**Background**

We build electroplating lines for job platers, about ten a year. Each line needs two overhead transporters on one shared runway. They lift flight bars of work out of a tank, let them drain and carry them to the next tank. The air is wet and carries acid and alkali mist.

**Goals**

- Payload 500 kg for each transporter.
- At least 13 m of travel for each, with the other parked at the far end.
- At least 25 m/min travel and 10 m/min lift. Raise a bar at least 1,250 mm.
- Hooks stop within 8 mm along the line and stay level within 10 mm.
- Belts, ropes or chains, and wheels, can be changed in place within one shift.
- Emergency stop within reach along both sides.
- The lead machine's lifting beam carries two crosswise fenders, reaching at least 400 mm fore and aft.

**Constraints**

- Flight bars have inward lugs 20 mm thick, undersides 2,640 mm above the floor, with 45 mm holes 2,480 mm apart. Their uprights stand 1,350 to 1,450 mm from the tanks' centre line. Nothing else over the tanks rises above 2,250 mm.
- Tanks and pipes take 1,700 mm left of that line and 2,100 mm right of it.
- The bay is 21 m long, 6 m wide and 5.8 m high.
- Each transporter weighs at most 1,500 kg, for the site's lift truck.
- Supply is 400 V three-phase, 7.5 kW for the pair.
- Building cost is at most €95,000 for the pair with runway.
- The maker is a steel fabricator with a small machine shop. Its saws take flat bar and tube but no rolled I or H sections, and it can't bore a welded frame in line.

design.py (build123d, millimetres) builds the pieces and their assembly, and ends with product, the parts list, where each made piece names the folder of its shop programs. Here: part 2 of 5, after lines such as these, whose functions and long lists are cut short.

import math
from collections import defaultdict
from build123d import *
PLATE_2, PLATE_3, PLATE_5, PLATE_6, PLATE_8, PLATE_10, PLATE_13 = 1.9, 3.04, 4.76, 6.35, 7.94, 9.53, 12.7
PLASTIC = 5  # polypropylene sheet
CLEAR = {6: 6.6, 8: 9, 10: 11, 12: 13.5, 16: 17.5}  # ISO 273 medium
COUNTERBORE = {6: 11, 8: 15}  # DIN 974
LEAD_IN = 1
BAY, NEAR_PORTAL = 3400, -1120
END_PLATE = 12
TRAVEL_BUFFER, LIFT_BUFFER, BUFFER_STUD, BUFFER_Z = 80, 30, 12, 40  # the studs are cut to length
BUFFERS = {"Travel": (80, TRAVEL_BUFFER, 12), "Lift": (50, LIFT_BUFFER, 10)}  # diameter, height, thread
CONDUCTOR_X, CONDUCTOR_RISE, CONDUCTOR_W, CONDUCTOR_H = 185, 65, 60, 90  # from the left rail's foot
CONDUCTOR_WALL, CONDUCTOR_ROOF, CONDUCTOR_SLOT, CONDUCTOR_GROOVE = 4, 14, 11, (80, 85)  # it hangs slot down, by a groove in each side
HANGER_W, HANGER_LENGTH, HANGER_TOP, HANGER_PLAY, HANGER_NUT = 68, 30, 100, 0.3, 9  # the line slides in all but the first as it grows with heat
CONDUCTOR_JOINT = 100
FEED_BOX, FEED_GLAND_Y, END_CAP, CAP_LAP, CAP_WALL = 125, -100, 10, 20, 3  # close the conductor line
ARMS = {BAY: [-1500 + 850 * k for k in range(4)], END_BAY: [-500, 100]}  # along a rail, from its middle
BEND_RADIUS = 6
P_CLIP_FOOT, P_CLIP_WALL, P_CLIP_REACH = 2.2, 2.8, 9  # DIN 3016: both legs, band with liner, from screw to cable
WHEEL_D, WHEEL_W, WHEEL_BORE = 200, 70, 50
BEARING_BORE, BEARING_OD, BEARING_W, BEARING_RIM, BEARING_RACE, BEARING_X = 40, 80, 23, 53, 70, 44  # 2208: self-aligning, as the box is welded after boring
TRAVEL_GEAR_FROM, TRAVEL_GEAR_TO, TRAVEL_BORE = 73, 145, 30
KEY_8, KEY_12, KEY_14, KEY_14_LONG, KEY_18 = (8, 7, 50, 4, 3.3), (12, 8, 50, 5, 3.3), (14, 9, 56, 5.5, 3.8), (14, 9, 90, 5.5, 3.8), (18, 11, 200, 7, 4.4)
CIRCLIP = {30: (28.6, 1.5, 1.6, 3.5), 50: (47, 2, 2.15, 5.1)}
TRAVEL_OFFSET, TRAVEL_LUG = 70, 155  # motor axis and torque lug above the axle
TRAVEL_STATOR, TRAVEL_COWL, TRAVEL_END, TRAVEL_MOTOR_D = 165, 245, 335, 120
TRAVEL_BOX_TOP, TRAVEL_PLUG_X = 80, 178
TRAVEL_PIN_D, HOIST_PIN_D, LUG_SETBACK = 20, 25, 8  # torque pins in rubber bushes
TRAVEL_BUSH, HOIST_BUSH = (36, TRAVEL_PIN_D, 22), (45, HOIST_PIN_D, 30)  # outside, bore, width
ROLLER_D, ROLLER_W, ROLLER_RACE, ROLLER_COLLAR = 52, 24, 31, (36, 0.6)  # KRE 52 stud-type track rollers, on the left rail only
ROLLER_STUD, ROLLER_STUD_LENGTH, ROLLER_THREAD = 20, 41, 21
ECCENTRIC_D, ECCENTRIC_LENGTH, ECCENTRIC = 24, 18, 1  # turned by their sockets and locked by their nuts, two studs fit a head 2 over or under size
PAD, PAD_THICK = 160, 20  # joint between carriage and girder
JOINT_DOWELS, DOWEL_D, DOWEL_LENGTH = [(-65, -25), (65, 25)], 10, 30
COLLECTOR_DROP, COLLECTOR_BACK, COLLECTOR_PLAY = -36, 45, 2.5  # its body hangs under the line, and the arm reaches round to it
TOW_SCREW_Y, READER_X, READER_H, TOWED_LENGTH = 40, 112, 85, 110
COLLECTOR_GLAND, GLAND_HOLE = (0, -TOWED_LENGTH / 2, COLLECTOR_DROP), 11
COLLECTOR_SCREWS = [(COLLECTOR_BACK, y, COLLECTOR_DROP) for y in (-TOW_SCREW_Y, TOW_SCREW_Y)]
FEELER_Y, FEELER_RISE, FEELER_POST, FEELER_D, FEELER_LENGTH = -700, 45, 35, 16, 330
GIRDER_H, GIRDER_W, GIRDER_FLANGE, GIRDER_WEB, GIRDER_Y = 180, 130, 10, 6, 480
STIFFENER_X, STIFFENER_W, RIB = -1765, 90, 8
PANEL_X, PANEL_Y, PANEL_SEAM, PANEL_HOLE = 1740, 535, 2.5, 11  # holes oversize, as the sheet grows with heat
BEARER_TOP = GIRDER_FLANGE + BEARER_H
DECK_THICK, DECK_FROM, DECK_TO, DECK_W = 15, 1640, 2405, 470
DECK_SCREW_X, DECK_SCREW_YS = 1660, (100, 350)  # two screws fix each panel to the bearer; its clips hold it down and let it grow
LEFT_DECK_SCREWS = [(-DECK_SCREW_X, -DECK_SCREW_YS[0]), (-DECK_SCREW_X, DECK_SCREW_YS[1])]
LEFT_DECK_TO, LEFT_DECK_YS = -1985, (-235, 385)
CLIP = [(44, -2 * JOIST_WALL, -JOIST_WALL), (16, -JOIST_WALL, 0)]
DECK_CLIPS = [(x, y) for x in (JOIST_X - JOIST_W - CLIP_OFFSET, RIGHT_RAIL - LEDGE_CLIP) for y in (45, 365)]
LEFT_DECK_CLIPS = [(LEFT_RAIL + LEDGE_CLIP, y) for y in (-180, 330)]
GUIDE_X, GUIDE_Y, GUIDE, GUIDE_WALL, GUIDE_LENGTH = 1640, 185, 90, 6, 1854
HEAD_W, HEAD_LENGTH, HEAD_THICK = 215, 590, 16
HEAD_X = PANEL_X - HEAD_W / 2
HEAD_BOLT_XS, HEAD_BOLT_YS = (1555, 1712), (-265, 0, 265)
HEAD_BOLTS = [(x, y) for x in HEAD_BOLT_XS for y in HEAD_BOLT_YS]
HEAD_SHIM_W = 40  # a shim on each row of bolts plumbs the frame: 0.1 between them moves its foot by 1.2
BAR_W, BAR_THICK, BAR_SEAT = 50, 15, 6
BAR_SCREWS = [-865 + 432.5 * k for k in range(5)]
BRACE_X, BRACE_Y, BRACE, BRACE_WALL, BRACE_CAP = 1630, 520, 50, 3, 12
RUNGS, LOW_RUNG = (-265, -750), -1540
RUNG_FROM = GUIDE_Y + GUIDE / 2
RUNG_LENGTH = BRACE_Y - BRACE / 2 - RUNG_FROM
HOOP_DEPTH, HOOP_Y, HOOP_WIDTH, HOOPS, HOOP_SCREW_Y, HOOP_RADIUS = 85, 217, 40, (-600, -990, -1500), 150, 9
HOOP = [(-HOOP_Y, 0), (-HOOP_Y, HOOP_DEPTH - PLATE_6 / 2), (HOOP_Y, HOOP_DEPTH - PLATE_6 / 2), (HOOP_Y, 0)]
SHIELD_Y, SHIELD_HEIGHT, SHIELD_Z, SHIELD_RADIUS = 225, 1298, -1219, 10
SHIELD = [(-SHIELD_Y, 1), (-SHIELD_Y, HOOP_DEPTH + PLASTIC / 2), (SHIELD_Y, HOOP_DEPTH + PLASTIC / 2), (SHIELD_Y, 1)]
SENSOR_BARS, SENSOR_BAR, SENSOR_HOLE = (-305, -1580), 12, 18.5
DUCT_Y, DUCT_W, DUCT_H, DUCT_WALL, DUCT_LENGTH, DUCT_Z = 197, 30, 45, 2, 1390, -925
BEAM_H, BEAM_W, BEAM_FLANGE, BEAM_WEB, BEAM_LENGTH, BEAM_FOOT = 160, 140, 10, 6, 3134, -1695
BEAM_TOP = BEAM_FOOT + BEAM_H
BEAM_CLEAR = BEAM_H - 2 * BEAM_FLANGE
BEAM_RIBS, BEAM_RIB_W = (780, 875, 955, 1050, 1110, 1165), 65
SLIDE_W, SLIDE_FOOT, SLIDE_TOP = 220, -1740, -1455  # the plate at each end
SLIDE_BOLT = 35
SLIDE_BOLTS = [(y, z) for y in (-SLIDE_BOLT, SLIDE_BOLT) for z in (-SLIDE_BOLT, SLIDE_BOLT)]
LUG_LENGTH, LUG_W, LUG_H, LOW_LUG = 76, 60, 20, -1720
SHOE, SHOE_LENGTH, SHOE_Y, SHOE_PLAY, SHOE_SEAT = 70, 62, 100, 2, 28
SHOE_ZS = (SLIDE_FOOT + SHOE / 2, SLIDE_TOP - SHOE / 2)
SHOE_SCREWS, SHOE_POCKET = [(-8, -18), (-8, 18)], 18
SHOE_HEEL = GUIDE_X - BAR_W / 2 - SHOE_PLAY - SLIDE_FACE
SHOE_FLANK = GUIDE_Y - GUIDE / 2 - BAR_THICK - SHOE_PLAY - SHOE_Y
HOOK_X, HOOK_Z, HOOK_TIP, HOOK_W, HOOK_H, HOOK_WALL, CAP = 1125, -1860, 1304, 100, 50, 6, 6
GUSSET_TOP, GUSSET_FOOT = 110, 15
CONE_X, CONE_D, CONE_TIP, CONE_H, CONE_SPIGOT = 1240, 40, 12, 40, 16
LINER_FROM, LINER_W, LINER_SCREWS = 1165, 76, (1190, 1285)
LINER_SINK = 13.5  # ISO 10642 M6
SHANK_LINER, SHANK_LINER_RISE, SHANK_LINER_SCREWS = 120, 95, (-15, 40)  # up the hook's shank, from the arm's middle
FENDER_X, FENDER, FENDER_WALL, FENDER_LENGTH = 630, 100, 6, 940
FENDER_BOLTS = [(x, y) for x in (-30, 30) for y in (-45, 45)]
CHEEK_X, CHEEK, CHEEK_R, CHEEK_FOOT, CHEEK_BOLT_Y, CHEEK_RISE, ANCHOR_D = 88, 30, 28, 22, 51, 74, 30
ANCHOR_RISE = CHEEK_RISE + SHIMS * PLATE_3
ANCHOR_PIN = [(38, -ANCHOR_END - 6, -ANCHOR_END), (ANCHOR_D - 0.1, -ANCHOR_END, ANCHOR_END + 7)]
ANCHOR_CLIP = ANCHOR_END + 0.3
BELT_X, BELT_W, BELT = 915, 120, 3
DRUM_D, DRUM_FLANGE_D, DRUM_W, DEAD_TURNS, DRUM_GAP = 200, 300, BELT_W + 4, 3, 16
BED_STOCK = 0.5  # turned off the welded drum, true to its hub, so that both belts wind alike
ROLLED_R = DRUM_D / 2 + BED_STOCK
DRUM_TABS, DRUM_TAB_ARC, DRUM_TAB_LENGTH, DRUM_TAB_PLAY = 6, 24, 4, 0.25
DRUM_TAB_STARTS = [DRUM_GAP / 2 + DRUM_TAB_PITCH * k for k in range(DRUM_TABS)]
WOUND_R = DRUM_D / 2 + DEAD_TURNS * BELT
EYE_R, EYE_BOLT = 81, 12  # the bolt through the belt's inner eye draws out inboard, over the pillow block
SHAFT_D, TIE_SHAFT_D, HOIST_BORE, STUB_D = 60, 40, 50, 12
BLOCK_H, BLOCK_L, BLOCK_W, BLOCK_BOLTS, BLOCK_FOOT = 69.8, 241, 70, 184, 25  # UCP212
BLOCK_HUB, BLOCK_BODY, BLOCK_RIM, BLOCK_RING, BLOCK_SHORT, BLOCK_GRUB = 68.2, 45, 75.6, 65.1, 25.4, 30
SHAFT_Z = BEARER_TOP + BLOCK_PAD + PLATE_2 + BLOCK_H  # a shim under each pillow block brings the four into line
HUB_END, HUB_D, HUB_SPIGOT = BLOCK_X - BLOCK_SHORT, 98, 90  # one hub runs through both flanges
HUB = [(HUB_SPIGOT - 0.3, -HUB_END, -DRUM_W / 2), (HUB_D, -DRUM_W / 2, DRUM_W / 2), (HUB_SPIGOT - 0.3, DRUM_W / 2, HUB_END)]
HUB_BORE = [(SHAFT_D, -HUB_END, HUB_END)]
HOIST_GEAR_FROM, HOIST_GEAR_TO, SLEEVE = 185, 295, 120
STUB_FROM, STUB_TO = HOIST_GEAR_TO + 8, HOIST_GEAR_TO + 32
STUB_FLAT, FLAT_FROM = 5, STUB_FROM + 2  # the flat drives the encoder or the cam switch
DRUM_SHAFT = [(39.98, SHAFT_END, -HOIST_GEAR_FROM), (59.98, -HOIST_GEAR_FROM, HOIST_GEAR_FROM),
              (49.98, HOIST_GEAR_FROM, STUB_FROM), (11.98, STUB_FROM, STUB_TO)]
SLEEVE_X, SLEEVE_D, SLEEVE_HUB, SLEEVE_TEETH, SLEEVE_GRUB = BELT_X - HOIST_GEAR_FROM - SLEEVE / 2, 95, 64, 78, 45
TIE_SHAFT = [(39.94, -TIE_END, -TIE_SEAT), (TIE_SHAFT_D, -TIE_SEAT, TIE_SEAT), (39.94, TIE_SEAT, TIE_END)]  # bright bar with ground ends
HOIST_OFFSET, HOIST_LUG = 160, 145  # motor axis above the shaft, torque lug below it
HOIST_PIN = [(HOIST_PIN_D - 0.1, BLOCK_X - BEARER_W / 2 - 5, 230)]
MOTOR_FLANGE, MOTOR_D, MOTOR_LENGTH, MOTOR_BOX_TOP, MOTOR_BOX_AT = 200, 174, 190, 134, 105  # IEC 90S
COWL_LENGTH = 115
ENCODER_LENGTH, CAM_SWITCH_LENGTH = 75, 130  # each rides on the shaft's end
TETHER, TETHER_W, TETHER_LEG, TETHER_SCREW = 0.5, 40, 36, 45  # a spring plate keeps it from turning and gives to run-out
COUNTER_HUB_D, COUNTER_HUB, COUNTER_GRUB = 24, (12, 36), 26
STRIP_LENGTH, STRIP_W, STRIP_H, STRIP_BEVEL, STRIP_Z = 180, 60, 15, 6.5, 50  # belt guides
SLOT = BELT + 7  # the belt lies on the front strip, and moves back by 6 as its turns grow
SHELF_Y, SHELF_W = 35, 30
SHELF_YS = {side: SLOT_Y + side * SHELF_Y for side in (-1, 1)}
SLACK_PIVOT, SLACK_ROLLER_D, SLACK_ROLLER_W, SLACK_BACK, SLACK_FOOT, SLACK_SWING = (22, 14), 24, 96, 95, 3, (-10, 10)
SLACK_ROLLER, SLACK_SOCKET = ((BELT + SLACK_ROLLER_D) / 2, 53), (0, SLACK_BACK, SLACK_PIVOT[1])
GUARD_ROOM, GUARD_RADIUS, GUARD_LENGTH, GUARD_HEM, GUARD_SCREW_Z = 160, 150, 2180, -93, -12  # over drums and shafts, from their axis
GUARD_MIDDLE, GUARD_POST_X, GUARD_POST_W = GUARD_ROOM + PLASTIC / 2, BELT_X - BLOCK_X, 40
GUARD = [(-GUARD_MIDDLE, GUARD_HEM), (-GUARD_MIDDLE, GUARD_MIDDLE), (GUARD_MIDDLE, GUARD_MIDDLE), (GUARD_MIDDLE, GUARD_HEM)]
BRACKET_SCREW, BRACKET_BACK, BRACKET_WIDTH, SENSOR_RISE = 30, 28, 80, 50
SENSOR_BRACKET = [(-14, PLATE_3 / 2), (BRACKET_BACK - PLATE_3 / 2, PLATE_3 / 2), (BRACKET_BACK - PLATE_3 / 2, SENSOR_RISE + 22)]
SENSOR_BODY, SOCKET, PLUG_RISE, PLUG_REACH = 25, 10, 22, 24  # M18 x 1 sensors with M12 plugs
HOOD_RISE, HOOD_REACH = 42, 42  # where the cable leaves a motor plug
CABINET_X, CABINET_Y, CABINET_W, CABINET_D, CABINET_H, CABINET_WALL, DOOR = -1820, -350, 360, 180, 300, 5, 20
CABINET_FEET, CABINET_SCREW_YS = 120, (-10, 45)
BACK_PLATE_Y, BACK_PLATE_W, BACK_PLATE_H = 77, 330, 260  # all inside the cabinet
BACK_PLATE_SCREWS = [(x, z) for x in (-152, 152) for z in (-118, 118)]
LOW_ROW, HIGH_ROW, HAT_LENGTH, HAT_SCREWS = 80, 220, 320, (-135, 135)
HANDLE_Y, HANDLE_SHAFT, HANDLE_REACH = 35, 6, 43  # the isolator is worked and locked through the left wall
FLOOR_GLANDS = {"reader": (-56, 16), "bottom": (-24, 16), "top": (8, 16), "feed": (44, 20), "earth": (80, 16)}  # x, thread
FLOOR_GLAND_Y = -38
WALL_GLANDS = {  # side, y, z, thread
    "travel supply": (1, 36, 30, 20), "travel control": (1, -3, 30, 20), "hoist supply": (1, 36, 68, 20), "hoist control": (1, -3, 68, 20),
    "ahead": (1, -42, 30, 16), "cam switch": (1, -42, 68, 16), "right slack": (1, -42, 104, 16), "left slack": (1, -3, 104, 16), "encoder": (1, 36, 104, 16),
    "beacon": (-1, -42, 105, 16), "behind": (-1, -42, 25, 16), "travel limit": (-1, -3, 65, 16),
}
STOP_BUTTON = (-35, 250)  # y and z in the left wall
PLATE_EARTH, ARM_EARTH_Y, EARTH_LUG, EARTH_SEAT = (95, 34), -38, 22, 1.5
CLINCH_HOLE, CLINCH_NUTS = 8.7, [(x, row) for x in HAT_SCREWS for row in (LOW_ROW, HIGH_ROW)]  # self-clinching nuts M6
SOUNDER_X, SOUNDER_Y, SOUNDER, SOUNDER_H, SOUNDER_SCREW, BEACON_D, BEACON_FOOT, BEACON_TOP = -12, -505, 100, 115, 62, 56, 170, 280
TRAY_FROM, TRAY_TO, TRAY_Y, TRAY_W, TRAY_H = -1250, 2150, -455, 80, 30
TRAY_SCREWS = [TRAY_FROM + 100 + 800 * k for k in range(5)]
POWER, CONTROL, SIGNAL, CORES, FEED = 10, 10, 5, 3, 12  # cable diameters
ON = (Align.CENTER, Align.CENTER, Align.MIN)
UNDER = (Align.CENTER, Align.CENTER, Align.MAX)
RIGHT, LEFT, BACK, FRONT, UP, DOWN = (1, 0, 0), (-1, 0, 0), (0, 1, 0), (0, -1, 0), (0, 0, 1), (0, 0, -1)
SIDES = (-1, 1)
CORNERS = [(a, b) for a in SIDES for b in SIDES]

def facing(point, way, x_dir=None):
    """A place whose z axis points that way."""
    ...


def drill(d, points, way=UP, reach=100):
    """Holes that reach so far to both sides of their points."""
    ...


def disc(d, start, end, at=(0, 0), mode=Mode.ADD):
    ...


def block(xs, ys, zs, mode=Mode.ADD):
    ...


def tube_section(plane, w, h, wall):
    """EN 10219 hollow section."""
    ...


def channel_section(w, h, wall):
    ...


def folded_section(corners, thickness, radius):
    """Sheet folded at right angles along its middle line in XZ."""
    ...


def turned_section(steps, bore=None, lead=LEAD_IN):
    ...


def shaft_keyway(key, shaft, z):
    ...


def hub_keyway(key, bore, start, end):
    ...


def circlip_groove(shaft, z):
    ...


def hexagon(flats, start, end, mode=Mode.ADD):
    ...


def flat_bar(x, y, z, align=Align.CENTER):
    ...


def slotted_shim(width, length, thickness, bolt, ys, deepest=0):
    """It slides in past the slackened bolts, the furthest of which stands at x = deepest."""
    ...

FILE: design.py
def make_deck_panel():
    with BuildPart() as deck:
        with BuildSketch():
            with Locations((DECK_FROM, 3)):
                Rectangle(DECK_TO - DECK_FROM, DECK_W, align=Align.MIN)
            with Locations((DECK_TO, GIRDER_Y)):
                RectangleRounded(100, PAD + 10, 8, mode=Mode.SUBTRACT)  # clears the girder's joint
            with Locations(*DECK_CLIPS, *[(DECK_SCREW_X, y) for y in DECK_SCREW_YS]):
                Circle(CLEAR[10] / 2, mode=Mode.SUBTRACT)
        extrude(amount=DECK_THICK)
    return deck.part


def make_left_deck_panel():
    with BuildPart() as deck:
        block((LEFT_DECK_TO, -DECK_FROM), LEFT_DECK_YS, (0, DECK_THICK))
        with Locations(*LEFT_DECK_CLIPS, *LEFT_DECK_SCREWS):
            Hole(CLEAR[10] / 2)
    return deck.part


def make_deck_clip():
    with BuildPart() as clip:
        revolve(turned_section(CLIP, lead=LEAD_IN / 2))
        Hole(6 / 2)
    return clip.part


def make_cable_tray():
    with BuildPart() as tray:
        extrude(channel_section(TRAY_W, TRAY_H, DUCT_WALL), amount=TRAY_TO - TRAY_FROM)
        drill(PANEL_HOLE, [(x - TRAY_FROM, 0, 0) for x in TRAY_SCREWS])  # oversize under wide washers, for the long row's scatter and for heat
    return tray.part


def make_sensor_bracket():
    with BuildPart() as bracket:
        extrude(folded_section(SENSOR_BRACKET, PLATE_3, BEND_RADIUS), amount=BRACKET_WIDTH / 2, both=True)
        drill(CLEAR[6], [(0, side * BRACKET_SCREW, 0) for side in SIDES])
        drill(SENSOR_HOLE, [(BRACKET_BACK, 0, SENSOR_RISE)], RIGHT)
    return bracket.part


def make_mounting_plate():
    with BuildPart() as plate:
        with BuildSketch():
            RectangleRounded(BACK_PLATE_W, BACK_PLATE_H, 5)
        extrude(amount=PLATE_3)
        with Locations(*BACK_PLATE_SCREWS):
            Hole(CLEAR[6] / 2)
        drill(CLINCH_HOLE, [(x, z - CABINET_H / 2, 0) for x, z in CLINCH_NUTS])
        drill(CLEAR[6], [(PLATE_EARTH[0], PLATE_EARTH[1] - CABINET_H / 2, 0)])
    return plate.part


# ---------------------------------------------------------------- guide frames

def make_guide_head():
    with BuildPart() as head:
        Box(HEAD_W, HEAD_LENGTH, HEAD_THICK, align=UNDER)
        drill(16, [(x - HEAD_X, y, 0) for x, y in HEAD_BOLTS])
        drill(10, [(GUIDE_X - HEAD_X, 0, 0)])
    return head.part


def make_head_shim():
    return slotted_shim(HEAD_SHIM_W, HEAD_LENGTH, PLATE_2, 16, HEAD_BOLT_YS)


def make_guide_post():
    with BuildPart() as post:
        extrude(tube_section(Plane.XY, GUIDE, GUIDE, GUIDE_WALL), amount=GUIDE_LENGTH / 2, both=True)
        drill(6, [(0, -GUIDE / 2, z) for z in BAR_SCREWS], BACK, 10)
    return post.part


def make_guide_bar():
    with BuildPart() as bar:
        Box(BAR_W, BAR_THICK, GUIDE_LENGTH - 20, align=(Align.CENTER, Align.MAX, Align.CENTER))
        with Locations(*[facing((0, -BAR_THICK, z), FRONT) for z in BAR_SCREWS]):
            CounterBoreHole(CLEAR[6] / 2, COUNTERBORE[6] / 2, BAR_THICK - BAR_SEAT, BAR_THICK)
    return bar.part


def make_guide_foot():
    depth = GUIDE + HOOP_DEPTH + PLASTIC
    with BuildPart() as foot:
        with BuildSketch():
            with Locations(((depth - GUIDE) / 2, 0)):
                RectangleRounded(depth, 2 * RUNG_FROM, 8)
            with GridLocations(0, 2 * GUIDE_Y, 1, 2):  # posts, track and shield drain through it
                RectangleRounded(60, 60, 6, mode=Mode.SUBTRACT)
            with GridLocations(0, 160, 1, 2):
                RectangleRounded(30, 95, 6, mode=Mode.SUBTRACT)
            with Locations(((GUIDE + HOOP_DEPTH) / 2 - 2, 0)):
                RectangleRounded(55, 420, 6, mode=Mode.SUBTRACT)
        extrude(amount=PLATE_13)
        Hole(10 / 2)
    return foot.part


def make_brace_post():
    with BuildPart() as post:
        extrude(tube_section(Plane.XY.offset(-BRACE), BRACE, BRACE, BRACE_WALL), amount=BRACE - LOW_RUNG - BRACE_CAP)
        split(bisect_by=Plane((0, 0, 0), z_dir=(0, 1, 1)))
    return post.part


def make_brace_cap():
    with BuildPart() as cap:
        with BuildSketch():
            Rectangle(BRACE, BRACE)
        extrude(amount=-BRACE_CAP)
        Hole(12 / 2)
    return cap.part


def make_rung():
    with BuildPart() as rung:
        extrude(tube_section(Plane.ZX, BRACE, BRACE, BRACE_WALL), amount=RUNG_LENGTH)
        drill(5, [(0, RUNG_LENGTH / 2, -BRACE / 2)], reach=10)  # vent
    return rung.part


def make_low_rung():
    with BuildPart() as rung:
        extrude(tube_section(Plane.ZX, BRACE, BRACE, BRACE_WALL), amount=RUNG_LENGTH + 2 * BRACE)
        split(bisect_by=Plane((0, BRACE_Y - RUNG_FROM, 0), z_dir=(0, -1, -1)))
    return rung.part


def make_shield_hoop():
    with BuildPart() as hoop:
        extrude(folded_section(HOOP, PLATE_6, HOOP_RADIUS), amount=HOOP_WIDTH / 2, both=True)
        drill(6, [(side * HOOP_SCREW_Y, 0, HOOP_DEPTH) for side in SIDES])
    return hoop.part


def make_shield():
    with BuildPart() as shield:
        extrude(folded_section(SHIELD, PLASTIC, SHIELD_RADIUS), amount=SHIELD_HEIGHT / 2, both=True)
        drill(PANEL_HOLE, [(side * HOOP_SCREW_Y, z - SHIELD_Z, HOOP_DEPTH) for side in SIDES for z in HOOPS])
    return shield.part


def make_sensor_bar():
    with BuildPart() as bar:
        Box(2 * HOOP_Y, HOOP_WIDTH, SENSOR_BAR, align=ON)
        Hole(SENSOR_HOLE / 2)
        drill(6, [(DUCT_Y, 0, 0)])
    return bar.part


def make_cable_duct():
    with BuildPart() as duct:
        extrude(channel_section(DUCT_W, DUCT_H, DUCT_WALL), amount=DUCT_LENGTH / 2, both=True)
        drill(CLEAR[6], [(z - DUCT_Z, 0, 0) for z in SENSOR_BARS])
    return duct.part


# ---------------------------------------------------------------- lifting beam

def make_beam_lower_flange():
    return flat_bar(BEAM_LENGTH, BEAM_W, BEAM_FLANGE)


def make_beam_web():
    return flat_bar(BEAM_LENGTH, BEAM_WEB, BEAM_CLEAR)


def make_beam_upper_flange():
    with BuildPart() as flange:
        Box(BEAM_LENGTH, BEAM_W, BEAM_FLANGE)
        with GridLocations(2 * BELT_X, 0, 2, 1), GridLocations(2 * CHEEK_X, 2 * CHEEK_BOLT_Y, 2, 2):
            Hole(CLEAR[12] / 2)
        with GridLocations(2 * FENDER_X, 0, 2, 1), Locations(*FENDER_BOLTS):
            Hole(CLEAR[6] / 2)
    return flange.part


def make_beam_rib():
    return flat_bar(RIB, BEAM_RIB_W, BEAM_CLEAR)


def make_beam_end_plate():
    with BuildPart() as plate:
        Box(BEAM_W, BEAM_H, END_PLATE, align=ON)
        with Locations(*SLIDE_BOLTS):
            Hole(CLEAR[12] / 2)
    return plate.part


def make_slide_plate():
    with BuildPart() as plate:
        Box(SLIDE_W, SLIDE_TOP - SLIDE_FOOT, END_PLATE, align=(Align.CENTER, Align.MIN, Align.MIN))
        drill(8, [(side * (SHOE_Y + x), z + y - SLIDE_FOOT, 0) for side in SIDES for z in SHOE_ZS for x, y in SHOE_SCREWS])
        drill(12, [(y, BEAM_FOOT + BEAM_H / 2 + z - SLIDE_FOOT, 0) for y, z in SLIDE_BOLTS])
    return plate.part


def make_slide_shim():
    return slotted_shim(BEAM_H, BEAM_W, PLATE_3, 12, (-SLIDE_BOLT, SLIDE_BOLT), -SLIDE_BOLT)


def make_stop_lug():
    return flat_bar(LUG_LENGTH, LUG_W, LUG_H, (Align.MIN, Align.CENTER, Align.MIN))


def make_guide_shoe():
    with BuildPart() as shoe:
        Box(SHOE, SHOE, SHOE_LENGTH, align=ON)
        block((SHOE_FLANK, SHOE), (-SHOE, SHOE), (SHOE_HEEL, SHOE_LENGTH), Mode.SUBTRACT)  # runs on the bar's face and edge
        with Locations(*[(x, y, SHOE_LENGTH) for x, y in SHOE_SCREWS]):
            CounterBoreHole(CLEAR[8] / 2, SHOE_POCKET / 2, SHOE_LENGTH - SHOE_SEAT)
    return shoe.part


def make_hook_shank():
    with BuildPart() as shank:
        extrude(tube_section(Plane.XY.offset(-HOOK_H), HOOK_H, HOOK_W, HOOK_WALL), amount=HOOK_H + BEAM_FOOT - HOOK_Z)
        split(bisect_by=Plane((0, 0, 0), z_dir=(-1, 0, 1)))
        drill(6, [(HOOK_H / 2, 0, SHANK_LINER_RISE + z) for z in SHANK_LINER_SCREWS], RIGHT, 10)
    return shank.part


def make_hook_arm():
    with BuildPart() as arm:
        extrude(tube_section(Plane.YZ.offset(-HOOK_H), HOOK_W, HOOK_H, HOOK_WALL), amount=HOOK_H + HOOK_TIP - HOOK_X)
        split(bisect_by=Plane((0, 0, 0), z_dir=(1, 0, -1)))
        drill(CONE_SPIGOT, [(CONE_X - HOOK_X, 0, HOOK_H / 2)], reach=10)
        drill(6, [(x - HOOK_X, 0, HOOK_H / 2) for x in LINER_SCREWS], reach=10)
    return arm.part


def make_hook_cap():
    return flat_bar(HOOK_W, HOOK_H, CAP, ON)


def make_hook_gusset():
    drop = HOOK_Z - HOOK_H / 2 - BEAM_FOOT
    with BuildPart() as gusset:
        with BuildSketch():
            Polygon((0, 0), (-GUSSET_TOP, 0), (-GUSSET_FOOT, drop), (0, drop), align=None)
        extrude(amount=PLATE_13)
    return gusset.part


CONE = [(CONE_SPIGOT / 2 - 0.6, -HOOK_WALL), (CONE_SPIGOT / 2 - 0.1, 0.5 - HOOK_WALL), (CONE_SPIGOT / 2 - 0.1, 0),
        (CONE_D / 2, 0), (CONE_D / 2, 14), (CONE_TIP / 2, CONE_H)]


def make_hook_cone():
    with BuildPart() as cone:
        with BuildSketch(Plane.XZ):
            Polygon(*CONE, (0, CONE_H), (0, -HOOK_WALL), align=None)
        revolve()
    return cone.part


def make_hook_liner():
    with BuildPart() as liner:
        block((LINER_FROM - CONE_X, HOOK_TIP - CONE_X), (-LINER_W / 2, LINER_W / 2), (0, PLASTIC))
        fillet(liner.edges().filter_by(Axis.Z), 5)
        Hole(CONE_D / 2 + 6)  # clears the cone's weld
        with Locations(*[(x - CONE_X, 0, PLASTIC) for x in LINER_SCREWS]):
            CounterSinkHole(CLEAR[6] / 2, LINER_SINK / 2, counter_sink_angle=90)
    return liner.part


def make_shank_liner():
    with BuildPart() as liner:
        with BuildSketch():
            RectangleRounded(LINER_W, SHANK_LINER, 5)
        extrude(amount=PLASTIC)
        with Locations(*[(0, y, PLASTIC) for y in SHANK_LINER_SCREWS]):
            CounterSinkHole(CLEAR[6] / 2, LINER_SINK / 2, counter_sink_angle=90)
    return liner.part


def make_dark_bar():
    with BuildPart() as bar:
        extrude(tube_section(Plane.XZ, FENDER, FENDER, FENDER_WALL), amount=FENDER_LENGTH / 2, both=True)
        drill(6, [(x, y, -FENDER / 2) for x, y in FENDER_BOLTS], reach=10)
    return bar.part


def make_dark_bar_cap():
    return flat_bar(FENDER, FENDER, CAP, ON)


def make_anchor_cheek():
    with BuildPart() as cheek:
        with BuildSketch() as outline:
            with Locations((0, -CHEEK_RISE)):
                Rectangle(BEAM_W, CHEEK_FOOT, align=(Align.CENTER, Align.MIN))
                Rectangle(2 * CHEEK_R, CHEEK_RISE, align=(Align.CENTER, Align.MIN))
            Circle(CHEEK_R)
            fillet(outline.vertices().sort_by_distance((0, CHEEK_FOOT - CHEEK_RISE, 0))[:2], 10)
        extrude(amount=CHEEK / 2, both=True)
        Hole(ANCHOR_D / 2)
        chamfer(cheek.edges().filter_by(GeomType.CIRCLE).filter_by(lambda edge: edge.is_closed), LEAD_IN / 2)
        drill(CLEAR[12], [(side * CHEEK_BOLT_Y, -CHEEK_RISE, 0) for side in SIDES], BACK, CHEEK_FOOT)
        drill(10, [(0, CHEEK_R, 0)], BACK, CHEEK_R)
    return cheek.part


def make_anchor_shim():
    return slotted_shim(CHEEK, BEAM_W, PLATE_3, 12, (-CHEEK_BOLT_Y, CHEEK_BOLT_Y))


def make_anchor_pin():
    with BuildPart() as pin:
        revolve(turned_section(ANCHOR_PIN))
        circlip_groove(ANCHOR_D, ANCHOR_CLIP)
    return pin.part


# ---------------------------------------------------------------- hoist

DRUM_SHAFT_KEYS = [(KEY_12, TIE_SHAFT_D, -HOIST_GEAR_FROM - SLEEVE / 4), (KEY_18, SHAFT_D, 0), (KEY_14_LONG, HOIST_BORE, (HOIST_GEAR_FROM + HOIST_GEAR_TO) / 2)]
TIE_SHAFT_KEYS = [(KEY_12, TIE_SHAFT_D, side * (SLEEVE_X - SLEEVE / 4)) for side in SIDES]


def make_drum_shaft():
    with BuildPart() as shaft:
        revolve(turned_section(DRUM_SHAFT))
        for key in DRUM_SHAFT_KEYS:
            shaft_keyway(*key)
        circlip_groove(HOIST_BORE, HOIST_GEAR_TO)
        block((STUB_FLAT, STUB_D), (-STUB_D, STUB_D), (FLAT_FROM, STUB_TO), Mode.SUBTRACT)
    return shaft.part


def make_tie_shaft():
    with BuildPart() as shaft:
        for step in TIE_SHAFT:
            disc(*step)
        chamfer([shaft.edges().sort_by(Axis.Z)[end] for end in (0, -1)], LEAD_IN / 2)
        for key in TIE_SHAFT_KEYS:
            shaft_keyway(*key)
    return shaft.part


def make_block_shim():
    return slotted_shim(BLOCK_W, BLOCK_L, PLATE_2, 16, (-BLOCK_BOLTS / 2, BLOCK_BOLTS / 2))


def make_drum_hub():
    with BuildPart() as hub:
        revolve(turned_section(HUB, HUB_BORE))
        hub_keyway(KEY_18, SHAFT_D, -HUB_END, HUB_END)
    return hub.part


def drum_tabs(plane):
    """The shell's tabs, seen along the drum's axis."""
    with BuildSketch(plane, mode=Mode.PRIVATE) as tabs:
        for start in DRUM_TAB_STARTS:
            Polygon((0, 0), *[Vector(DRUM_D, 0).rotate(Axis.Z, start + arc) for arc in (0, DRUM_TAB_ARC)], align=None)
        Circle(ROLLED_R, mode=Mode.INTERSECT)
        Circle(ROLLED_R - PLATE_10, mode=Mode.SUBTRACT)
    return tabs.sketch


def make_drum_flange():
    with BuildPart() as flange:
        Cylinder(DRUM_FLANGE_D / 2, PLATE_8, align=ON)
        Hole(HUB_SPIGOT / 2)
        drill(CLEAR[EYE_BOLT], [(EYE_R, 0, 0)])
        with BuildSketch():
            add(drum_tabs(Plane.XY))
            offset(amount=DRUM_TAB_PLAY, kind=Kind.INTERSECTION)
        extrude(amount=PLATE_8, mode=Mode.SUBTRACT)
    return flange.part


def make_drum_shell():
    with BuildPart() as shell:  # the belt's end goes in through the open seam
        with BuildSketch(Plane.XZ.rotated((0, 0, DRUM_GAP / 2))):
            with Locations((DRUM_D / 2, 0)):
                Rectangle(PLATE_10 - BED_STOCK, DRUM_W, align=(Align.MAX, Align.CENTER))
        revolve(revolution_arc=360 - DRUM_GAP)
        for side in SIDES:
            extrude(drum_tabs(Plane.XY.offset(side * DRUM_W / 2)), amount=side * DRUM_TAB_LENGTH)
    return shell.part


def make_hoist_torque_pin():
    with BuildPart() as pin:
        revolve(turned_section(HOIST_PIN))
    return pin.part


STRIP = [(STRIP_BEVEL, 0), (STRIP_W, 0), (STRIP_W, STRIP_H), (STRIP_BEVEL, STRIP_H), (0, STRIP_H - STRIP_BEVEL), (0, STRIP_BEVEL)]


def make_belt_guide():
    with BuildPart() as strip:
        with BuildSketch(Plane.YZ):
            Polygon(*STRIP, align=None)
        extrude(amount=STRIP_LENGTH / 2, both=True)
        Box(DRUM_W, SLOT, STRIP_H, align=ON, mode=Mode.SUBTRACT)  # a pair makes a slot as wide as the drum
        drill(CLEAR[6], [(side * BRACKET_SCREW, SHELF_Y, 0) for side in SIDES])
    return strip.part


def make_guard_post():
    with BuildPart() as post:
        Box(GUARD_POST_W, RIB, round(SHAFT_Z - BEARER_TOP), align=ON)
        drill(6, [(0, 0, SHAFT_Z + GUARD_SCREW_Z - BEARER_TOP)], BACK)
    return post.part


def make_hoist_guard():
    with BuildPart() as guard:
        extrude(folded_section(GUARD, PLASTIC, GUARD_RADIUS), amount=GUARD_LENGTH / 2, both=True)
        drill(PANEL_HOLE, [(a * GUARD_MIDDLE, b * GUARD_POST_X, GUARD_SCREW_Z) for a, b in CORNERS], RIGHT, 10)
    return guard.part


# ---------------------------------------------------------------- standard parts

HEX_HEAD = {6: (10, 4), 8: (13, 5.3), 12: (18, 7.5), 16: (24, 10)}  # ISO 4017: across flats, height
CAP_HEAD = {6: (10, 5), 8: (13, 6), 12: (18, 10)}  # ISO 4762: diameter, key
BUTTON_HEAD = {6: (10.5, 3.3, 4)}  # ISO 7380: diameter, height, key


def shank(d, length):
    disc(d, 0.6 - length, 0)
    with Locations((0, 0, -length)):
        Cone(d / 2 - 0.6, d / 2, 0.6, align=ON)


def make_hex_bolt(d, length):
    with BuildPart() as bolt:
        hexagon(HEX_HEAD[d][0], 0, HEX_HEAD[d][1])
        shank(d, length)
    return bolt.part


def make_cap_screw(d, length):
    with BuildPart() as screw:
        disc(CAP_HEAD[d][0], 0, d)
        chamfer(screw.edges().sort_by(Axis.Z)[-1], d / 12)
        hexagon(CAP_HEAD[d][1], 0.45 * d, d, Mode.SUBTRACT)
        shank(d, length)
    return screw.part

def make_button_screw(d, length):
    head, height, key = BUTTON_HEAD[d]
    with BuildPart() as screw:
        disc(head, 0, height)
        chamfer(screw.edges().sort_by(Axis.Z)[-1], 0.7 * height)
        hexagon(key, 0.4 * height, height, Mode.SUBTRACT)
        shank(d, length)
    return screw.part


def make_panel_screw(length):
    with BuildPart() as screw:
        disc(17, 0, 2)  # captive sealing washer
        with Locations((0, 0, 2)):
            Cone(6, 3.5, 3.3, align=ON)
        hexagon(4, 3, 6, Mode.SUBTRACT)
        disc(6, -length, 0)
    return screw.part


def make_liner_screw():
    with BuildPart() as screw:
        Cone(3, 6.72, 3.72, align=UNDER)
        shank(6, 12)
        hexagon(4, -2.5, 0, Mode.SUBTRACT)
    return screw.part


def make_set_screw(d, length):
    with BuildPart() as screw:
        shank(d, length)
        hexagon(d / 2, -0.45 * d, 0, Mode.SUBTRACT)
    return screw.part


def make_lock_nut():
    with BuildPart() as nut:
        hexagon(18, 0, 10.8)
        with Locations((0, 0, 10.8)):
            Cone(8.45, 7.2, 3.6, align=ON)
        Hole(12 / 2)
    return nut.part


def make_nut(d, flats, height):
    with BuildPart() as nut:
        hexagon(flats, 0, height)
        Hole(d / 2)
    return nut.part


def make_clinch_nut():
    with BuildPart() as nut:
        disc(11, 0, 4)
        disc(CLINCH_HOLE, -0.9, 0)
        Hole(6 / 2)
    return nut.part


def make_bearing_outer_ring():
    with BuildPart() as race:
        disc(BEARING_OD, 0, BEARING_W)
        chamfer(race.edges().filter_by(GeomType.CIRCLE), LEAD_IN)
        with Locations((0, 0, BEARING_W / 2)):
            Sphere(BEARING_RACE / 2 + 0.03, mode=Mode.SUBTRACT)
    return race.part


def make_bearing_inner_ring():
    with BuildPart() as race:
        with Locations((0, 0, BEARING_W / 2)):  # both rows of balls
            Sphere(BEARING_RACE / 2)
            Box(BEARING_OD, BEARING_OD, BEARING_W - 2, mode=Mode.INTERSECT)
        disc(BEARING_RIM, 0, BEARING_W)
        Hole(BEARING_BORE / 2)
        chamfer(race.edges().filter_by(GeomType.CIRCLE).group_by(SortBy.RADIUS)[0], LEAD_IN)
    return race.part


def make_dowel():
    with BuildPart() as dowel:
        revolve(turned_section([(DOWEL_D, 0, DOWEL_LENGTH)]))
    return dowel.part


def make_feeler_rod():
    with BuildPart() as rod:
        shank(FEELER_D, FEELER_LENGTH)
    return rod.part


def make_key(key):
    with BuildPart() as part:
        with BuildSketch():
            SlotOverall(key[2], key[0])
        extrude(amount=key[1])
        chamfer(part.edges().filter_by(Plane.XY), 0.4)
    return part.part


def make_circlip(shaft):
    groove, thickness, _, width = CIRCLIP[shaft]
    lug = groove / 2 + 0.7 * width
    with BuildPart() as clip:
        with BuildSketch():
            with Locations((0, 0.2 * width)):
                Circle(groove / 2 + 0.8 * width)
            with Locations((0, -lug)):
                Rectangle(3.4 * width, 1.4 * width)
                Rectangle(1.2 * width, 4 * width, mode=Mode.SUBTRACT)
                with GridLocations(2.3 * width, 0, 2, 1):
                    Circle(width / 4, mode=Mode.SUBTRACT)
            Circle(groove / 2, mode=Mode.SUBTRACT)
        extrude(amount=thickness)
    return clip.part


def make_buffer_plate(kind):
    d, _, thread = BUFFERS[kind]
    with BuildPart() as plate:
        disc(d, 0, 3)
        shank(thread, BUFFER_STUD)
    return plate.part


def make_buffer(kind):
    d, height, _ = BUFFERS[kind]
    with BuildPart() as buffer:
        disc(d, 3, height)
        fillet(buffer.edges().sort_by(Axis.Z)[-1], 5)
    return buffer.part


# ---------------------------------------------------------------- bought drive units

def make_wheel_centre():
    with BuildPart() as centre:
        Cylinder(WHEEL_D / 2 - 15, WHEEL_W)
        with BuildSketch(Plane.XY.offset(10), Plane.XY.offset(-WHEEL_W / 2)):
            Circle(WHEEL_D / 2 - 26)
            Circle(42, mode=Mode.SUBTRACT)
        extrude(amount=WHEEL_W / 2 - 10, mode=Mode.SUBTRACT)
        Hole(WHEEL_BORE / 2)
        chamfer(centre.edges().filter_by(GeomType.CIRCLE).group_by(SortBy.RADIUS)[0], LEAD_IN)
        hub_keyway(KEY_14, WHEEL_BORE, -WHEEL_W / 2, WHEEL_W / 2)
    return centre.part


def make_wheel_tread():
    with BuildPart() as tread:
        Cylinder(WHEEL_D / 2, WHEEL_W)
        chamfer(tread.edges().filter_by(GeomType.CIRCLE), 3)
        Hole(WHEEL_D / 2 - 15)
    return tread.part


def make_guide_roller():
    with BuildPart() as roller:
        disc(ROLLER_D, -ROLLER_COLLAR[1] - ROLLER_W, -ROLLER_COLLAR[1])
        chamfer(roller.edges().filter_by(GeomType.CIRCLE), LEAD_IN)
        Hole(ROLLER_RACE / 2 + 0.05)
    return roller.part


def make_guide_roller_stud():
    collar, proud = ROLLER_COLLAR
    end = -ROLLER_W - 2 * proud
    with BuildPart() as stud:
        disc(ROLLER_STUD, 0, ROLLER_STUD_LENGTH)
        chamfer(stud.edges().sort_by(Axis.Z)[-1], LEAD_IN)
        disc(ECCENTRIC_D, 0, ECCENTRIC_LENGTH, (0, -ECCENTRIC))
        disc(ROLLER_RACE, end, 0)  # with its needles
        disc(collar, 0.1 - proud, 0)
        disc(collar, end, end + proud - 0.1)
        hexagon(10, ROLLER_STUD_LENGTH - 6, ROLLER_STUD_LENGTH, Mode.SUBTRACT)
    return stud.part


def gear_outline(start, offset, low, high):
    """A parallel-shaft gear case round its output at the origin and its motor at the offset."""
    lean = math.asin((high - low) / offset)
    side = Vector(math.cos(lean), -math.sin(lean))
    a, b = side * low, side * high + Vector(0, offset)
    with BuildSketch(Plane.XY.offset(start), mode=Mode.PRIVATE) as outline:
        with BuildLine():
            Line(a, b)
            ThreePointArc(b, (0, offset + high), (-b.X, b.Y))
            Line((-b.X, b.Y), (-a.X, a.Y))
            ThreePointArc((-a.X, a.Y), (0, -low), a)
        make_face()
    return outline.sketch


def torque_lug(start, root, eye, bush):
    outside, _, width = bush
    with BuildSketch(Plane.XY.offset(start + LUG_SETBACK), mode=Mode.PRIVATE) as lug:
        with Locations((0, (root + eye) / 2)):
            SlotCenterToCenter(abs(eye - root), outside + 14, rotation=90)
        with Locations((0, eye)):
            Circle(outside / 2, mode=Mode.SUBTRACT)
    extrude(lug.sketch, amount=width)


def hollow_shaft(bore, key, start, end, wheel):
    """The gearbox's output, with its last gear wheel."""
    with BuildPart() as shaft:
        disc(bore + 15, start, end)
        disc(bore + 28, start + 15.1, end - 15.1)  # shoulders against its bearings
        disc(wheel, start + 16, (start + end) / 2)
        Hole(bore / 2, 2 * end)
        chamfer(shaft.edges().filter_by(GeomType.CIRCLE).group_by(SortBy.RADIUS)[0], LEAD_IN / 2)
        hub_keyway(key, bore, start, end)
    return shaft.part


def plug_socket(point):
    """The keyed socket in a terminal box's lid."""
    with Locations(facing(point, BACK, RIGHT)):
        Box(44, 28, 12, align=UNDER, mode=Mode.SUBTRACT)


def make_travel_gearbox():
    start, end = TRAVEL_GEAR_FROM + 1, TRAVEL_GEAR_TO - 1
    with BuildPart() as case:
        extrude(gear_outline(start, TRAVEL_OFFSET, 60, 56), amount=end - start)
        fillet(case.edges().filter_by(Plane.XY), 6)
        torque_lug(start, TRAVEL_OFFSET + 40, TRAVEL_LUG, TRAVEL_BUSH)
        disc(96, end, TRAVEL_STATOR - 9, (0, TRAVEL_OFFSET))
        disc(TRAVEL_MOTOR_D, TRAVEL_STATOR - 9, TRAVEL_STATOR, (0, TRAVEL_OFFSET))
        extrude(gear_outline(start + 14, TRAVEL_OFFSET, 53, 49), amount=end - start - 28, mode=Mode.SUBTRACT)  # oil room
        disc(TRAVEL_BORE + 15.1, start, end, mode=Mode.SUBTRACT)
    return case.part


def make_travel_gear_output():
    return hollow_shaft(TRAVEL_BORE, KEY_8, TRAVEL_GEAR_FROM, TRAVEL_GEAR_TO, 100)


def make_travel_motor():
    with BuildPart() as motor:
        with BuildSketch(Plane.XY.offset(TRAVEL_STATOR)):
            Circle(TRAVEL_MOTOR_D / 2 - 9)
            with PolarLocations(TRAVEL_MOTOR_D / 2 - 6, 24):
                Rectangle(11, 3)  # cooling fins
        extrude(amount=TRAVEL_COWL - TRAVEL_STATOR)
        block((-38, 38), (35, TRAVEL_BOX_TOP), (TRAVEL_STATOR, TRAVEL_COWL))  # terminal box
        block((-40, 40), (TRAVEL_MOTOR_D / 2 + 2, TRAVEL_BOX_TOP), (TRAVEL_STATOR - 12, TRAVEL_COWL + 2))  # its lid
        plug_socket((0, TRAVEL_BOX_TOP, TRAVEL_PLUG_X))
    return motor.part


def fan_cowl(flats, start, end):
    with BuildPart() as cowl:
        with BuildSketch(Plane.XY.offset(start)):
            RegularPolygon(flats / 2, 8, major_radius=False, rotation=22.5)
        extrude(amount=end - start)
        chamfer(cowl.edges().group_by(Axis.Z)[-1], 12)
        offset(amount=-1.5, openings=cowl.faces().sort_by(Axis.Z)[0], kind=Kind.INTERSECTION)
        with Locations((0, 0, end)), GridLocations(flats / 7, flats / 7, 4, 4):
            Box(flats / 11, flats / 11, 4, mode=Mode.SUBTRACT)  # air grille
    return cowl.part


def make_travel_motor_cowl():
    return fan_cowl(TRAVEL_MOTOR_D, TRAVEL_COWL, TRAVEL_END)


def motor_brake(d, start, length):
    """Friction disc, armature and coil body on the motor's rear shield."""
    with BuildPart() as brake:
        disc(0.8 * d, start, start + 8)
        disc(d, start + 8, start + length)
        chamfer(brake.edges().sort_by(Axis.Z)[-1], 2)
        disc(0.27 * d, start, start + length, mode=Mode.SUBTRACT)
    return brake.part


def make_travel_brake():
    return motor_brake(87, TRAVEL_COWL, 37)


def make_motor_plug():
    with BuildPart() as hood:
        Box(60, 42, 62, align=ON)
        chamfer(hood.edges().group_by(Axis.Z)[-1], 8)
        Box(66, 46, 14, align=ON)  # locking frame
        Box(44, 28, 12, align=UNDER)
        with Locations(facing((0, 0, HOOD_RISE), RIGHT)):
            Cylinder(11, HOOD_REACH, align=ON)
        drill(POWER + 0.5, [(HOOD_REACH, 0, HOOD_RISE)], RIGHT, 12)
    return hood.part


def make_hoist_gearbox():
    start, end = HOIST_GEAR_FROM + 1, HOIST_GEAR_TO - 1
    with BuildPart() as case:
        extrude(gear_outline(start, HOIST_OFFSET, 92, 106), amount=end - start)
        fillet(case.edges().filter_by(Plane.XY), 6)
        torque_lug(start, -70, -HOIST_LUG, HOIST_BUSH)
        extrude(gear_outline(start + 14, HOIST_OFFSET, 84, 98), amount=end - start - 28, mode=Mode.SUBTRACT)  # oil room
        disc(HOIST_BORE + 15.1, start, end, mode=Mode.SUBTRACT)
        drill(6, [(side * TETHER_SCREW, 0, end) for side in SIDES], reach=11)
    return case.part


def make_hoist_gear_output():
    return hollow_shaft(HOIST_BORE, KEY_14_LONG, HOIST_GEAR_FROM, HOIST_GEAR_TO, 160)


def make_hoist_motor():
    with BuildPart() as motor:
        disc(MOTOR_FLANGE, 0, 11)
        disc(137, 11, 44)
        with BuildSketch(Plane.XY.offset(44)):
            Circle(MOTOR_D / 2 - 11)
            with PolarLocations(MOTOR_D / 2 - 7, 32):
                Rectangle(13, 3)  # cooling fins
        extrude(amount=MOTOR_LENGTH - 44)
        block((-49, 49), (55, MOTOR_BOX_TOP - 8), (MOTOR_BOX_AT - 49, MOTOR_BOX_AT + 49))  # terminal box
        block((-51, 51), (MOTOR_BOX_TOP - 8, MOTOR_BOX_TOP), (MOTOR_BOX_AT - 51, MOTOR_BOX_AT + 51))  # its lid
        plug_socket((0, MOTOR_BOX_TOP, MOTOR_BOX_AT))
    return motor.part


def make_hoist_brake():
    return motor_brake(128, MOTOR_LENGTH, 48)


def make_hoist_motor_cowl():
    return fan_cowl(MOTOR_D, MOTOR_LENGTH, MOTOR_LENGTH + COWL_LENGTH)


def make_pillow_block():
    with BuildPart() as housing:
        with BuildSketch(Plane.XZ.offset(BLOCK_H)):
            RectangleRounded(BLOCK_L, BLOCK_W, 20)
            with GridLocations(BLOCK_BOLTS, 0, 2, 1):
                SlotOverall(25, 20, mode=Mode.SUBTRACT)
        extrude(amount=-BLOCK_FOOT)
        with BuildSketch():
            Circle(BLOCK_HUB)
            Polygon((-74, 12 - BLOCK_H), (74, 12 - BLOCK_H), (BLOCK_HUB, 0), (-BLOCK_HUB, 0), align=None)
        extrude(amount=BLOCK_BODY / 2, both=True)
        with Locations(facing((0, 0, 0), (1, 1, 0))):
            Cylinder(3.5, BLOCK_HUB + 7, align=ON)  # grease nipple
        drill(102, [(0, 0, side * BLOCK_W / 2) for side in SIDES], reach=BLOCK_W / 2 - 13.5)  # down to the insert's seals
        Hole(BLOCK_RIM / 2 + 0.05)
    return housing.part


def make_pillow_block_ring():
    with BuildPart() as inner:
        disc(BLOCK_RIM, -BLOCK_SHORT, BLOCK_RING - BLOCK_SHORT)
        chamfer(inner.edges().filter_by(GeomType.CIRCLE), 0.6)
        Hole(SHAFT_D / 2)
        drill(10, [(-BLOCK_RIM / 2, 0, BLOCK_GRUB)], RIGHT, 12)
    return inner.part


def coupling_bore(side):
    Hole(TIE_SHAFT_D / 2, SLEEVE)
    hub_keyway(KEY_12, TIE_SHAFT_D, -SLEEVE / 2, SLEEVE / 2)
    drill(10, [(-SLEEVE_HUB / 2, 0, side * SLEEVE_GRUB)], RIGHT, SLEEVE_HUB / 2)


def make_coupling_sleeve():
    """The gear coupling's rigid half, with the inside teeth."""
    with BuildPart() as sleeve:
        disc(SLEEVE_HUB, 1, SLEEVE / 2)
        disc(SLEEVE_D, -30, 14)
        disc(SLEEVE_TEETH + 0.1, -30, 1, mode=Mode.SUBTRACT)
        chamfer(sleeve.edges().filter_by(GeomType.CIRCLE).group_by(SortBy.RADIUS)[-1], LEAD_IN)
        coupling_bore(1)
    return sleeve.part


def make_coupling_hub():
    with BuildPart() as hub:
        disc(SLEEVE_HUB, -SLEEVE / 2, -1)
        disc(SLEEVE_TEETH, -24, -10)  # crowned teeth
        coupling_bore(-1)
    return hub.part


def make_belt():
    """The hanging strand, with its sewn eye round the anchor pin."""
    eye, top = ANCHOR_D / 2 + BELT, SHAFT_Z - BEAM_TOP - ANCHOR_RISE
    with BuildPart() as belt:
        with BuildSketch(Plane.YZ):
            Circle(eye)
            Polygon((-eye + 1, 5), (eye - 1, 5), (BELT, 45), (BELT, 90), (BELT / 2, 92), (BELT / 2, top),
                    (-BELT / 2, top), (-BELT / 2, 92), (-BELT, 90), (-BELT, 45), align=None)
            Circle(ANCHOR_D / 2, mode=Mode.SUBTRACT)
        extrude(amount=BELT_W / 2, both=True)
    return belt.part


def make_belt_turns():
    """The same belt's dead turns, with its other eye round the bolt in the drum."""
    with BuildPart() as turns:
        with BuildSketch():
            Circle(WOUND_R)
            Circle(DRUM_D / 2, mode=Mode.SUBTRACT)
            with Locations((EYE_R, 0)):
                Rectangle(DRUM_D / 2 + BELT - EYE_R, 2 * BELT, align=(Align.MIN, Align.CENTER))
                Circle(EYE_BOLT / 2 + BELT)
                Circle(EYE_BOLT / 2, mode=Mode.SUBTRACT)
        extrude(amount=DRUM_W / 2, both=True)  # the turns wander from flange to flange
    return turns.part


# ---------------------------------------------------------------- bought electrics

def m12_socket(point, way):
    with Locations(facing(point, way)):
        Cylinder(12 / 2, SOCKET, align=ON)


def shaft_end_unit(d, length):
    """A case that rides on the drum shaft's end."""
    with BuildPart() as unit:
        disc(d, COUNTER_HUB[0], length)
        fillet(unit.edges().sort_by(Axis.Z)[-1], 4)
        m12_socket((0, 0, length), UP)
        disc(COUNTER_HUB_D + 0.6, 0, 40, mode=Mode.SUBTRACT)
        drill(8, [(0, d / 2, COUNTER_GRUB)], BACK, d / 2)  # lets the key reach the hub's set screw
    return unit.part


def make_tether():
    foot, top, end = TETHER / 2, COUNTER_HUB[0] - TETHER / 2, TETHER_SCREW + 9
    with BuildPart() as tether:
        corners = [(-end, foot), (-TETHER_LEG, foot), (-TETHER_LEG, top), (TETHER_LEG, top), (TETHER_LEG, foot), (end, foot)]
        extrude(folded_section(corners, TETHER, 2), amount=TETHER_W / 2, both=True)
        Hole(COUNTER_HUB_D / 2)
        drill(CLEAR[6], [(side * TETHER_SCREW, 0, 0) for side in SIDES])
    return tether.part


def make_counter_hub():
    with BuildPart() as hub:
        disc(COUNTER_HUB_D, *COUNTER_HUB)
        disc(COUNTER_HUB_D + 0.5, COUNTER_HUB[0], COUNTER_HUB[0] + 7)  # its bearing
        disc(STUB_D, *COUNTER_HUB, mode=Mode.SUBTRACT)
        block((-STUB_D / 2, STUB_D / 2), (STUB_FLAT + 0.1, STUB_D / 2 + 1), COUNTER_HUB)  # the bore's flat
        drill(4, [(0, COUNTER_HUB_D / 2, COUNTER_GRUB)], BACK, COUNTER_HUB_D / 2)
    return hub.part


def make_encoder():
    return shaft_end_unit(58, ENCODER_LENGTH)


def make_cam_switch():
    return shaft_end_unit(74, CAM_SWITCH_LENGTH)


def make_sensor():
    with BuildPart() as sensor:
        disc(18, -SENSOR_BODY, 20)
        m12_socket((0, 0, -SENSOR_BODY), DOWN)
    return sensor.part


def make_sensor_plug():
    with BuildPart() as plug:
        disc(15, 0, PLUG_RISE + 8)
        with Locations(facing((0, 0, PLUG_RISE), RIGHT)):
            Cylinder(5.5, PLUG_REACH, align=ON)
        disc(12, 0, SOCKET + 1, mode=Mode.SUBTRACT)
    return plug.part


def make_slack_switch():
    y, z = SLACK_PIVOT
    with BuildPart() as switch:
        block((-20, 20), (y - 10, SLACK_BACK), (0, 2 * z))
        fillet(switch.edges().filter_by(Axis.Z), 4)
        with Locations((0, SHELF_YS[1])):
            Box(2 * BRACKET_SCREW + 20, 24, SLACK_FOOT, align=ON)
        m12_socket(SLACK_SOCKET, BACK)
        drill(8.1, [(0, y, z)], RIGHT)
        drill(CLEAR[6], [(side * BRACKET_SCREW, SHELF_YS[1], 0) for side in SIDES])
    return switch.part


def make_slack_lever():
    inside, outside = SLACK_ROLLER_W / 2 + 2, SLACK_ROLLER_W / 2 + 6
    with BuildPart() as lever:
        with BuildSketch(Plane.YZ):
            with Locations(SLACK_PIVOT, SLACK_ROLLER):
                Circle(8 / 2)
        extrude(amount=outside, both=True)
        with BuildSketch(Plane.YZ.offset(inside), Plane.YZ.offset(-outside)):
            SlotCenterPoint((Vector(SLACK_PIVOT) + Vector(SLACK_ROLLER)) / 2, SLACK_ROLLER, 12)
        extrude(amount=outside - inside)
        with BuildSketch(Plane.YZ):  # the roller turns on its pin
            with Locations(SLACK_ROLLER):
                Circle(SLACK_ROLLER_D / 2)
        extrude(amount=SLACK_ROLLER_W / 2, both=True)
    return lever.part


def make_conductor_line(bay=BAY):
    low, high = CONDUCTOR_GROOVE
    with BuildPart() as line:
        with BuildSketch(Plane.XZ):
            Rectangle(CONDUCTOR_W, CONDUCTOR_H, align=(Align.CENTER, Align.MIN))
            with Locations((0, CONDUCTOR_WALL)):
                Rectangle(CONDUCTOR_W - 2 * CONDUCTOR_WALL, CONDUCTOR_H - CONDUCTOR_ROOF - CONDUCTOR_WALL, align=(Align.CENTER, Align.MIN), mode=Mode.SUBTRACT)
            Rectangle(CONDUCTOR_SLOT, 2 * CONDUCTOR_WALL, mode=Mode.SUBTRACT)
            with Locations(*[(side * CONDUCTOR_W / 2, (low + high) / 2) for side in SIDES]):
                Rectangle(2 * CONDUCTOR_WALL, high - low, mode=Mode.SUBTRACT)
        extrude(amount=bay / 2, both=True)
    return line.part


def make_conductor_hanger(play=HANGER_PLAY):
    (low, high), ys = CONDUCTOR_GROOVE, (-HANGER_LENGTH / 2, HANGER_LENGTH / 2)
    side, lip = CONDUCTOR_W / 2 + play, CONDUCTOR_W / 2 - CONDUCTOR_WALL + HANGER_PLAY
    with BuildPart() as hanger:
        block((-HANGER_W / 2, HANGER_W / 2), ys, (low + HANGER_PLAY, HANGER_TOP))
        chamfer(hanger.edges().filter_by(Axis.Y).group_by(Axis.Z)[-1], 4)
        block((-side, side), ys, (high, CONDUCTOR_H + play), Mode.SUBTRACT)
        block((-lip, lip), ys, (low, high), Mode.SUBTRACT)
        drill(6, [(0, 0, HANGER_TOP)], reach=HANGER_NUT)
    return hanger.part


def make_conductor_anchor():
    return make_conductor_hanger(play=0)


def make_conductor_joint():
    with BuildPart() as cover:  # the plug-in connectors of the poles lie under it
        with BuildSketch(Plane.XZ):
            with Locations((0, CONDUCTOR_H / 2)):
                RectangleRounded(CONDUCTOR_W + 2 * CAP_WALL, CONDUCTOR_H + 2 * CAP_WALL, CAP_WALL)
                Rectangle(CONDUCTOR_W, CONDUCTOR_H, mode=Mode.SUBTRACT)
            Rectangle(2 * CONDUCTOR_SLOT, 2 * CAP_WALL, mode=Mode.SUBTRACT)
        extrude(amount=CONDUCTOR_JOINT / 2, both=True)
    return cover.part


def conductor_cap(length):
    """A box that clips over the conductor line's end."""
    block((-CONDUCTOR_W / 2 - CAP_WALL, CONDUCTOR_W / 2 + CAP_WALL), (-length, CAP_LAP), (-CAP_WALL, CONDUCTOR_H + CAP_WALL))
    block((-CONDUCTOR_W / 2, CONDUCTOR_W / 2), (0, CAP_LAP), (0, CONDUCTOR_H), Mode.SUBTRACT)


def make_conductor_end_cap():
    with BuildPart() as cap:
        conductor_cap(END_CAP)
    return cap.part


def make_conductor_feed_box():
    with BuildPart() as box:
        conductor_cap(FEED_BOX)
        drill(20, [(0, FEED_GLAND_Y, -CAP_WALL)], reach=GLAND_HOLE)
    return box.part


def make_code_rail(bay=BAY):
    with BuildPart() as rail:
        Box(24, bay, 12, align=ON)
        block((-12, -4), (-bay / 2, bay / 2), (0, 35))
        drill(6, [(0, y, 0) for y in ARMS[bay]], reach=11)
    return rail.part


def make_current_collector():
    neck = CONDUCTOR_SLOT / 2 - COLLECTOR_PLAY
    with BuildPart() as collector:
        with Locations((0, 0, CONDUCTOR_WALL + 0.2)):
            Box(CONDUCTOR_W - 2 * (CONDUCTOR_WALL + COLLECTOR_PLAY), TOWED_LENGTH, 62, align=ON)
        chamfer(collector.edges().filter_by(Axis.Z), 8)
        block((-neck, neck), (-40, 40), (COLLECTOR_DROP, 2 * CONDUCTOR_WALL))
        block((-25, COLLECTOR_BACK), (-TOWED_LENGTH / 2, TOWED_LENGTH / 2), (COLLECTOR_DROP - 16, COLLECTOR_DROP + 16))
        drill(20, [COLLECTOR_GLAND], BACK, GLAND_HOLE)
        drill(6, COLLECTOR_SCREWS, RIGHT, 11)
    return collector.part


def make_code_reader():
    with BuildPart() as reader:
        Box(44, TOWED_LENGTH, READER_H, align=UNDER)
        fillet(reader.edges().filter_by(Axis.Z), 5)
        m12_socket((0, -TOWED_LENGTH / 2, -25), FRONT)
        drill(6, [(0, side * TOW_SCREW_Y, 0) for side in SIDES], reach=11)
    return reader.part


def make_sounder():
    with BuildPart() as sounder:
        Box(SOUNDER, SOUNDER, SOUNDER_H, align=ON)
        fillet(sounder.edges().filter_by(Axis.Z), 10)
        Box(30, 2 * SOUNDER_SCREW + 20, 4, align=ON)
        with Locations((0, 0, SOUNDER_H)):
            Cone(SOUNDER / 2 - 2, BEACON_D / 2, BEACON_FOOT - SOUNDER_H, align=ON)
        m12_socket((-20, SOUNDER / 2, 70), BACK)
        drill(CLEAR[6], [(0, side * SOUNDER_SCREW, 0) for side in SIDES])
    return sounder.part


def make_beacon():
    with BuildPart() as lens:
        disc(BEACON_D, BEACON_FOOT, BEACON_TOP)
        fillet(lens.edges().sort_by(Axis.Z)[-1], 14)
    return lens.part


def make_cabinet():
    x, front, back = CABINET_W / 2, DOOR - CABINET_D / 2, CABINET_D / 2
    with BuildPart() as cabinet:
        block((-x, x), (front, back), (0, CABINET_H))
        fillet(cabinet.edges().filter_by(Axis.Y), 5)
        block((CABINET_WALL - x, x - CABINET_WALL), (front, back - CABINET_WALL), (CABINET_WALL, CABINET_H - CABINET_WALL), Mode.SUBTRACT)
        studs = [(px, BACK_PLATE_Y, CABINET_H / 2 + pz) for px, pz in BACK_PLATE_SCREWS]
        with Locations(*[facing(stud, BACK) for stud in studs]):
            Cylinder(8, back - CABINET_WALL - BACK_PLATE_Y, align=ON)  # bosses with brass inserts
        drill(6, studs, BACK, 11)
        drill(CLEAR[8], [(side * CABINET_FEET, y, 0) for side in SIDES for y in CABINET_SCREW_YS], reach=CABINET_WALL)
        for at, thread in FLOOR_GLANDS.values():
            drill(thread, [(at, FLOOR_GLAND_Y, 0)], reach=CABINET_WALL)
        for side, y, z, thread in WALL_GLANDS.values():
            drill(thread, [(side * x, y, z)], RIGHT, CABINET_WALL)
        drill(22.3, [(-x, *STOP_BUTTON)], RIGHT, CABINET_WALL)
        drill(20, [(-x, HANDLE_Y, HIGH_ROW)], RIGHT, CABINET_WALL)
    return cabinet.part


def make_isolator_handle():
    with BuildPart() as handle:
        disc(48, 0, 10)
        Box(12, 44, 30, align=ON)
        fillet(handle.edges().group_by(Axis.Z)[-1], 3)
        drill(8, [(0, 12, 19)], RIGHT)  # for a padlock
        disc(20, -8, 0)
        Box(HANDLE_SHAFT, HANDLE_SHAFT, HANDLE_REACH, align=UNDER)
    return handle.part


def make_earth_lug():
    with BuildPart() as lug:
        disc(12, 0, EARTH_SEAT)
        block((0, EARTH_LUG), (-3, 3), (0, EARTH_SEAT))
        block((EARTH_LUG - 10, EARTH_LUG), (-3, 3), (0, 2 * CORES))  # crimp barrel
        Hole(6.4 / 2)
    return lug.part


def make_p_clip(cable):
    with BuildPart() as clip:
        with BuildSketch(Plane.XZ):
            with Locations((-7.5, 0)):
                Rectangle(7.5 + P_CLIP_REACH + cable / 2, P_CLIP_FOOT, align=Align.MIN)
            with Locations((P_CLIP_REACH + cable / 2, P_CLIP_WALL + cable / 2)):
                Circle(cable / 2 + P_CLIP_WALL)
                Circle(cable / 2, mode=Mode.SUBTRACT)
        extrude(amount=15 / 2, both=True)
        Hole(6.4 / 2)
    return clip.part
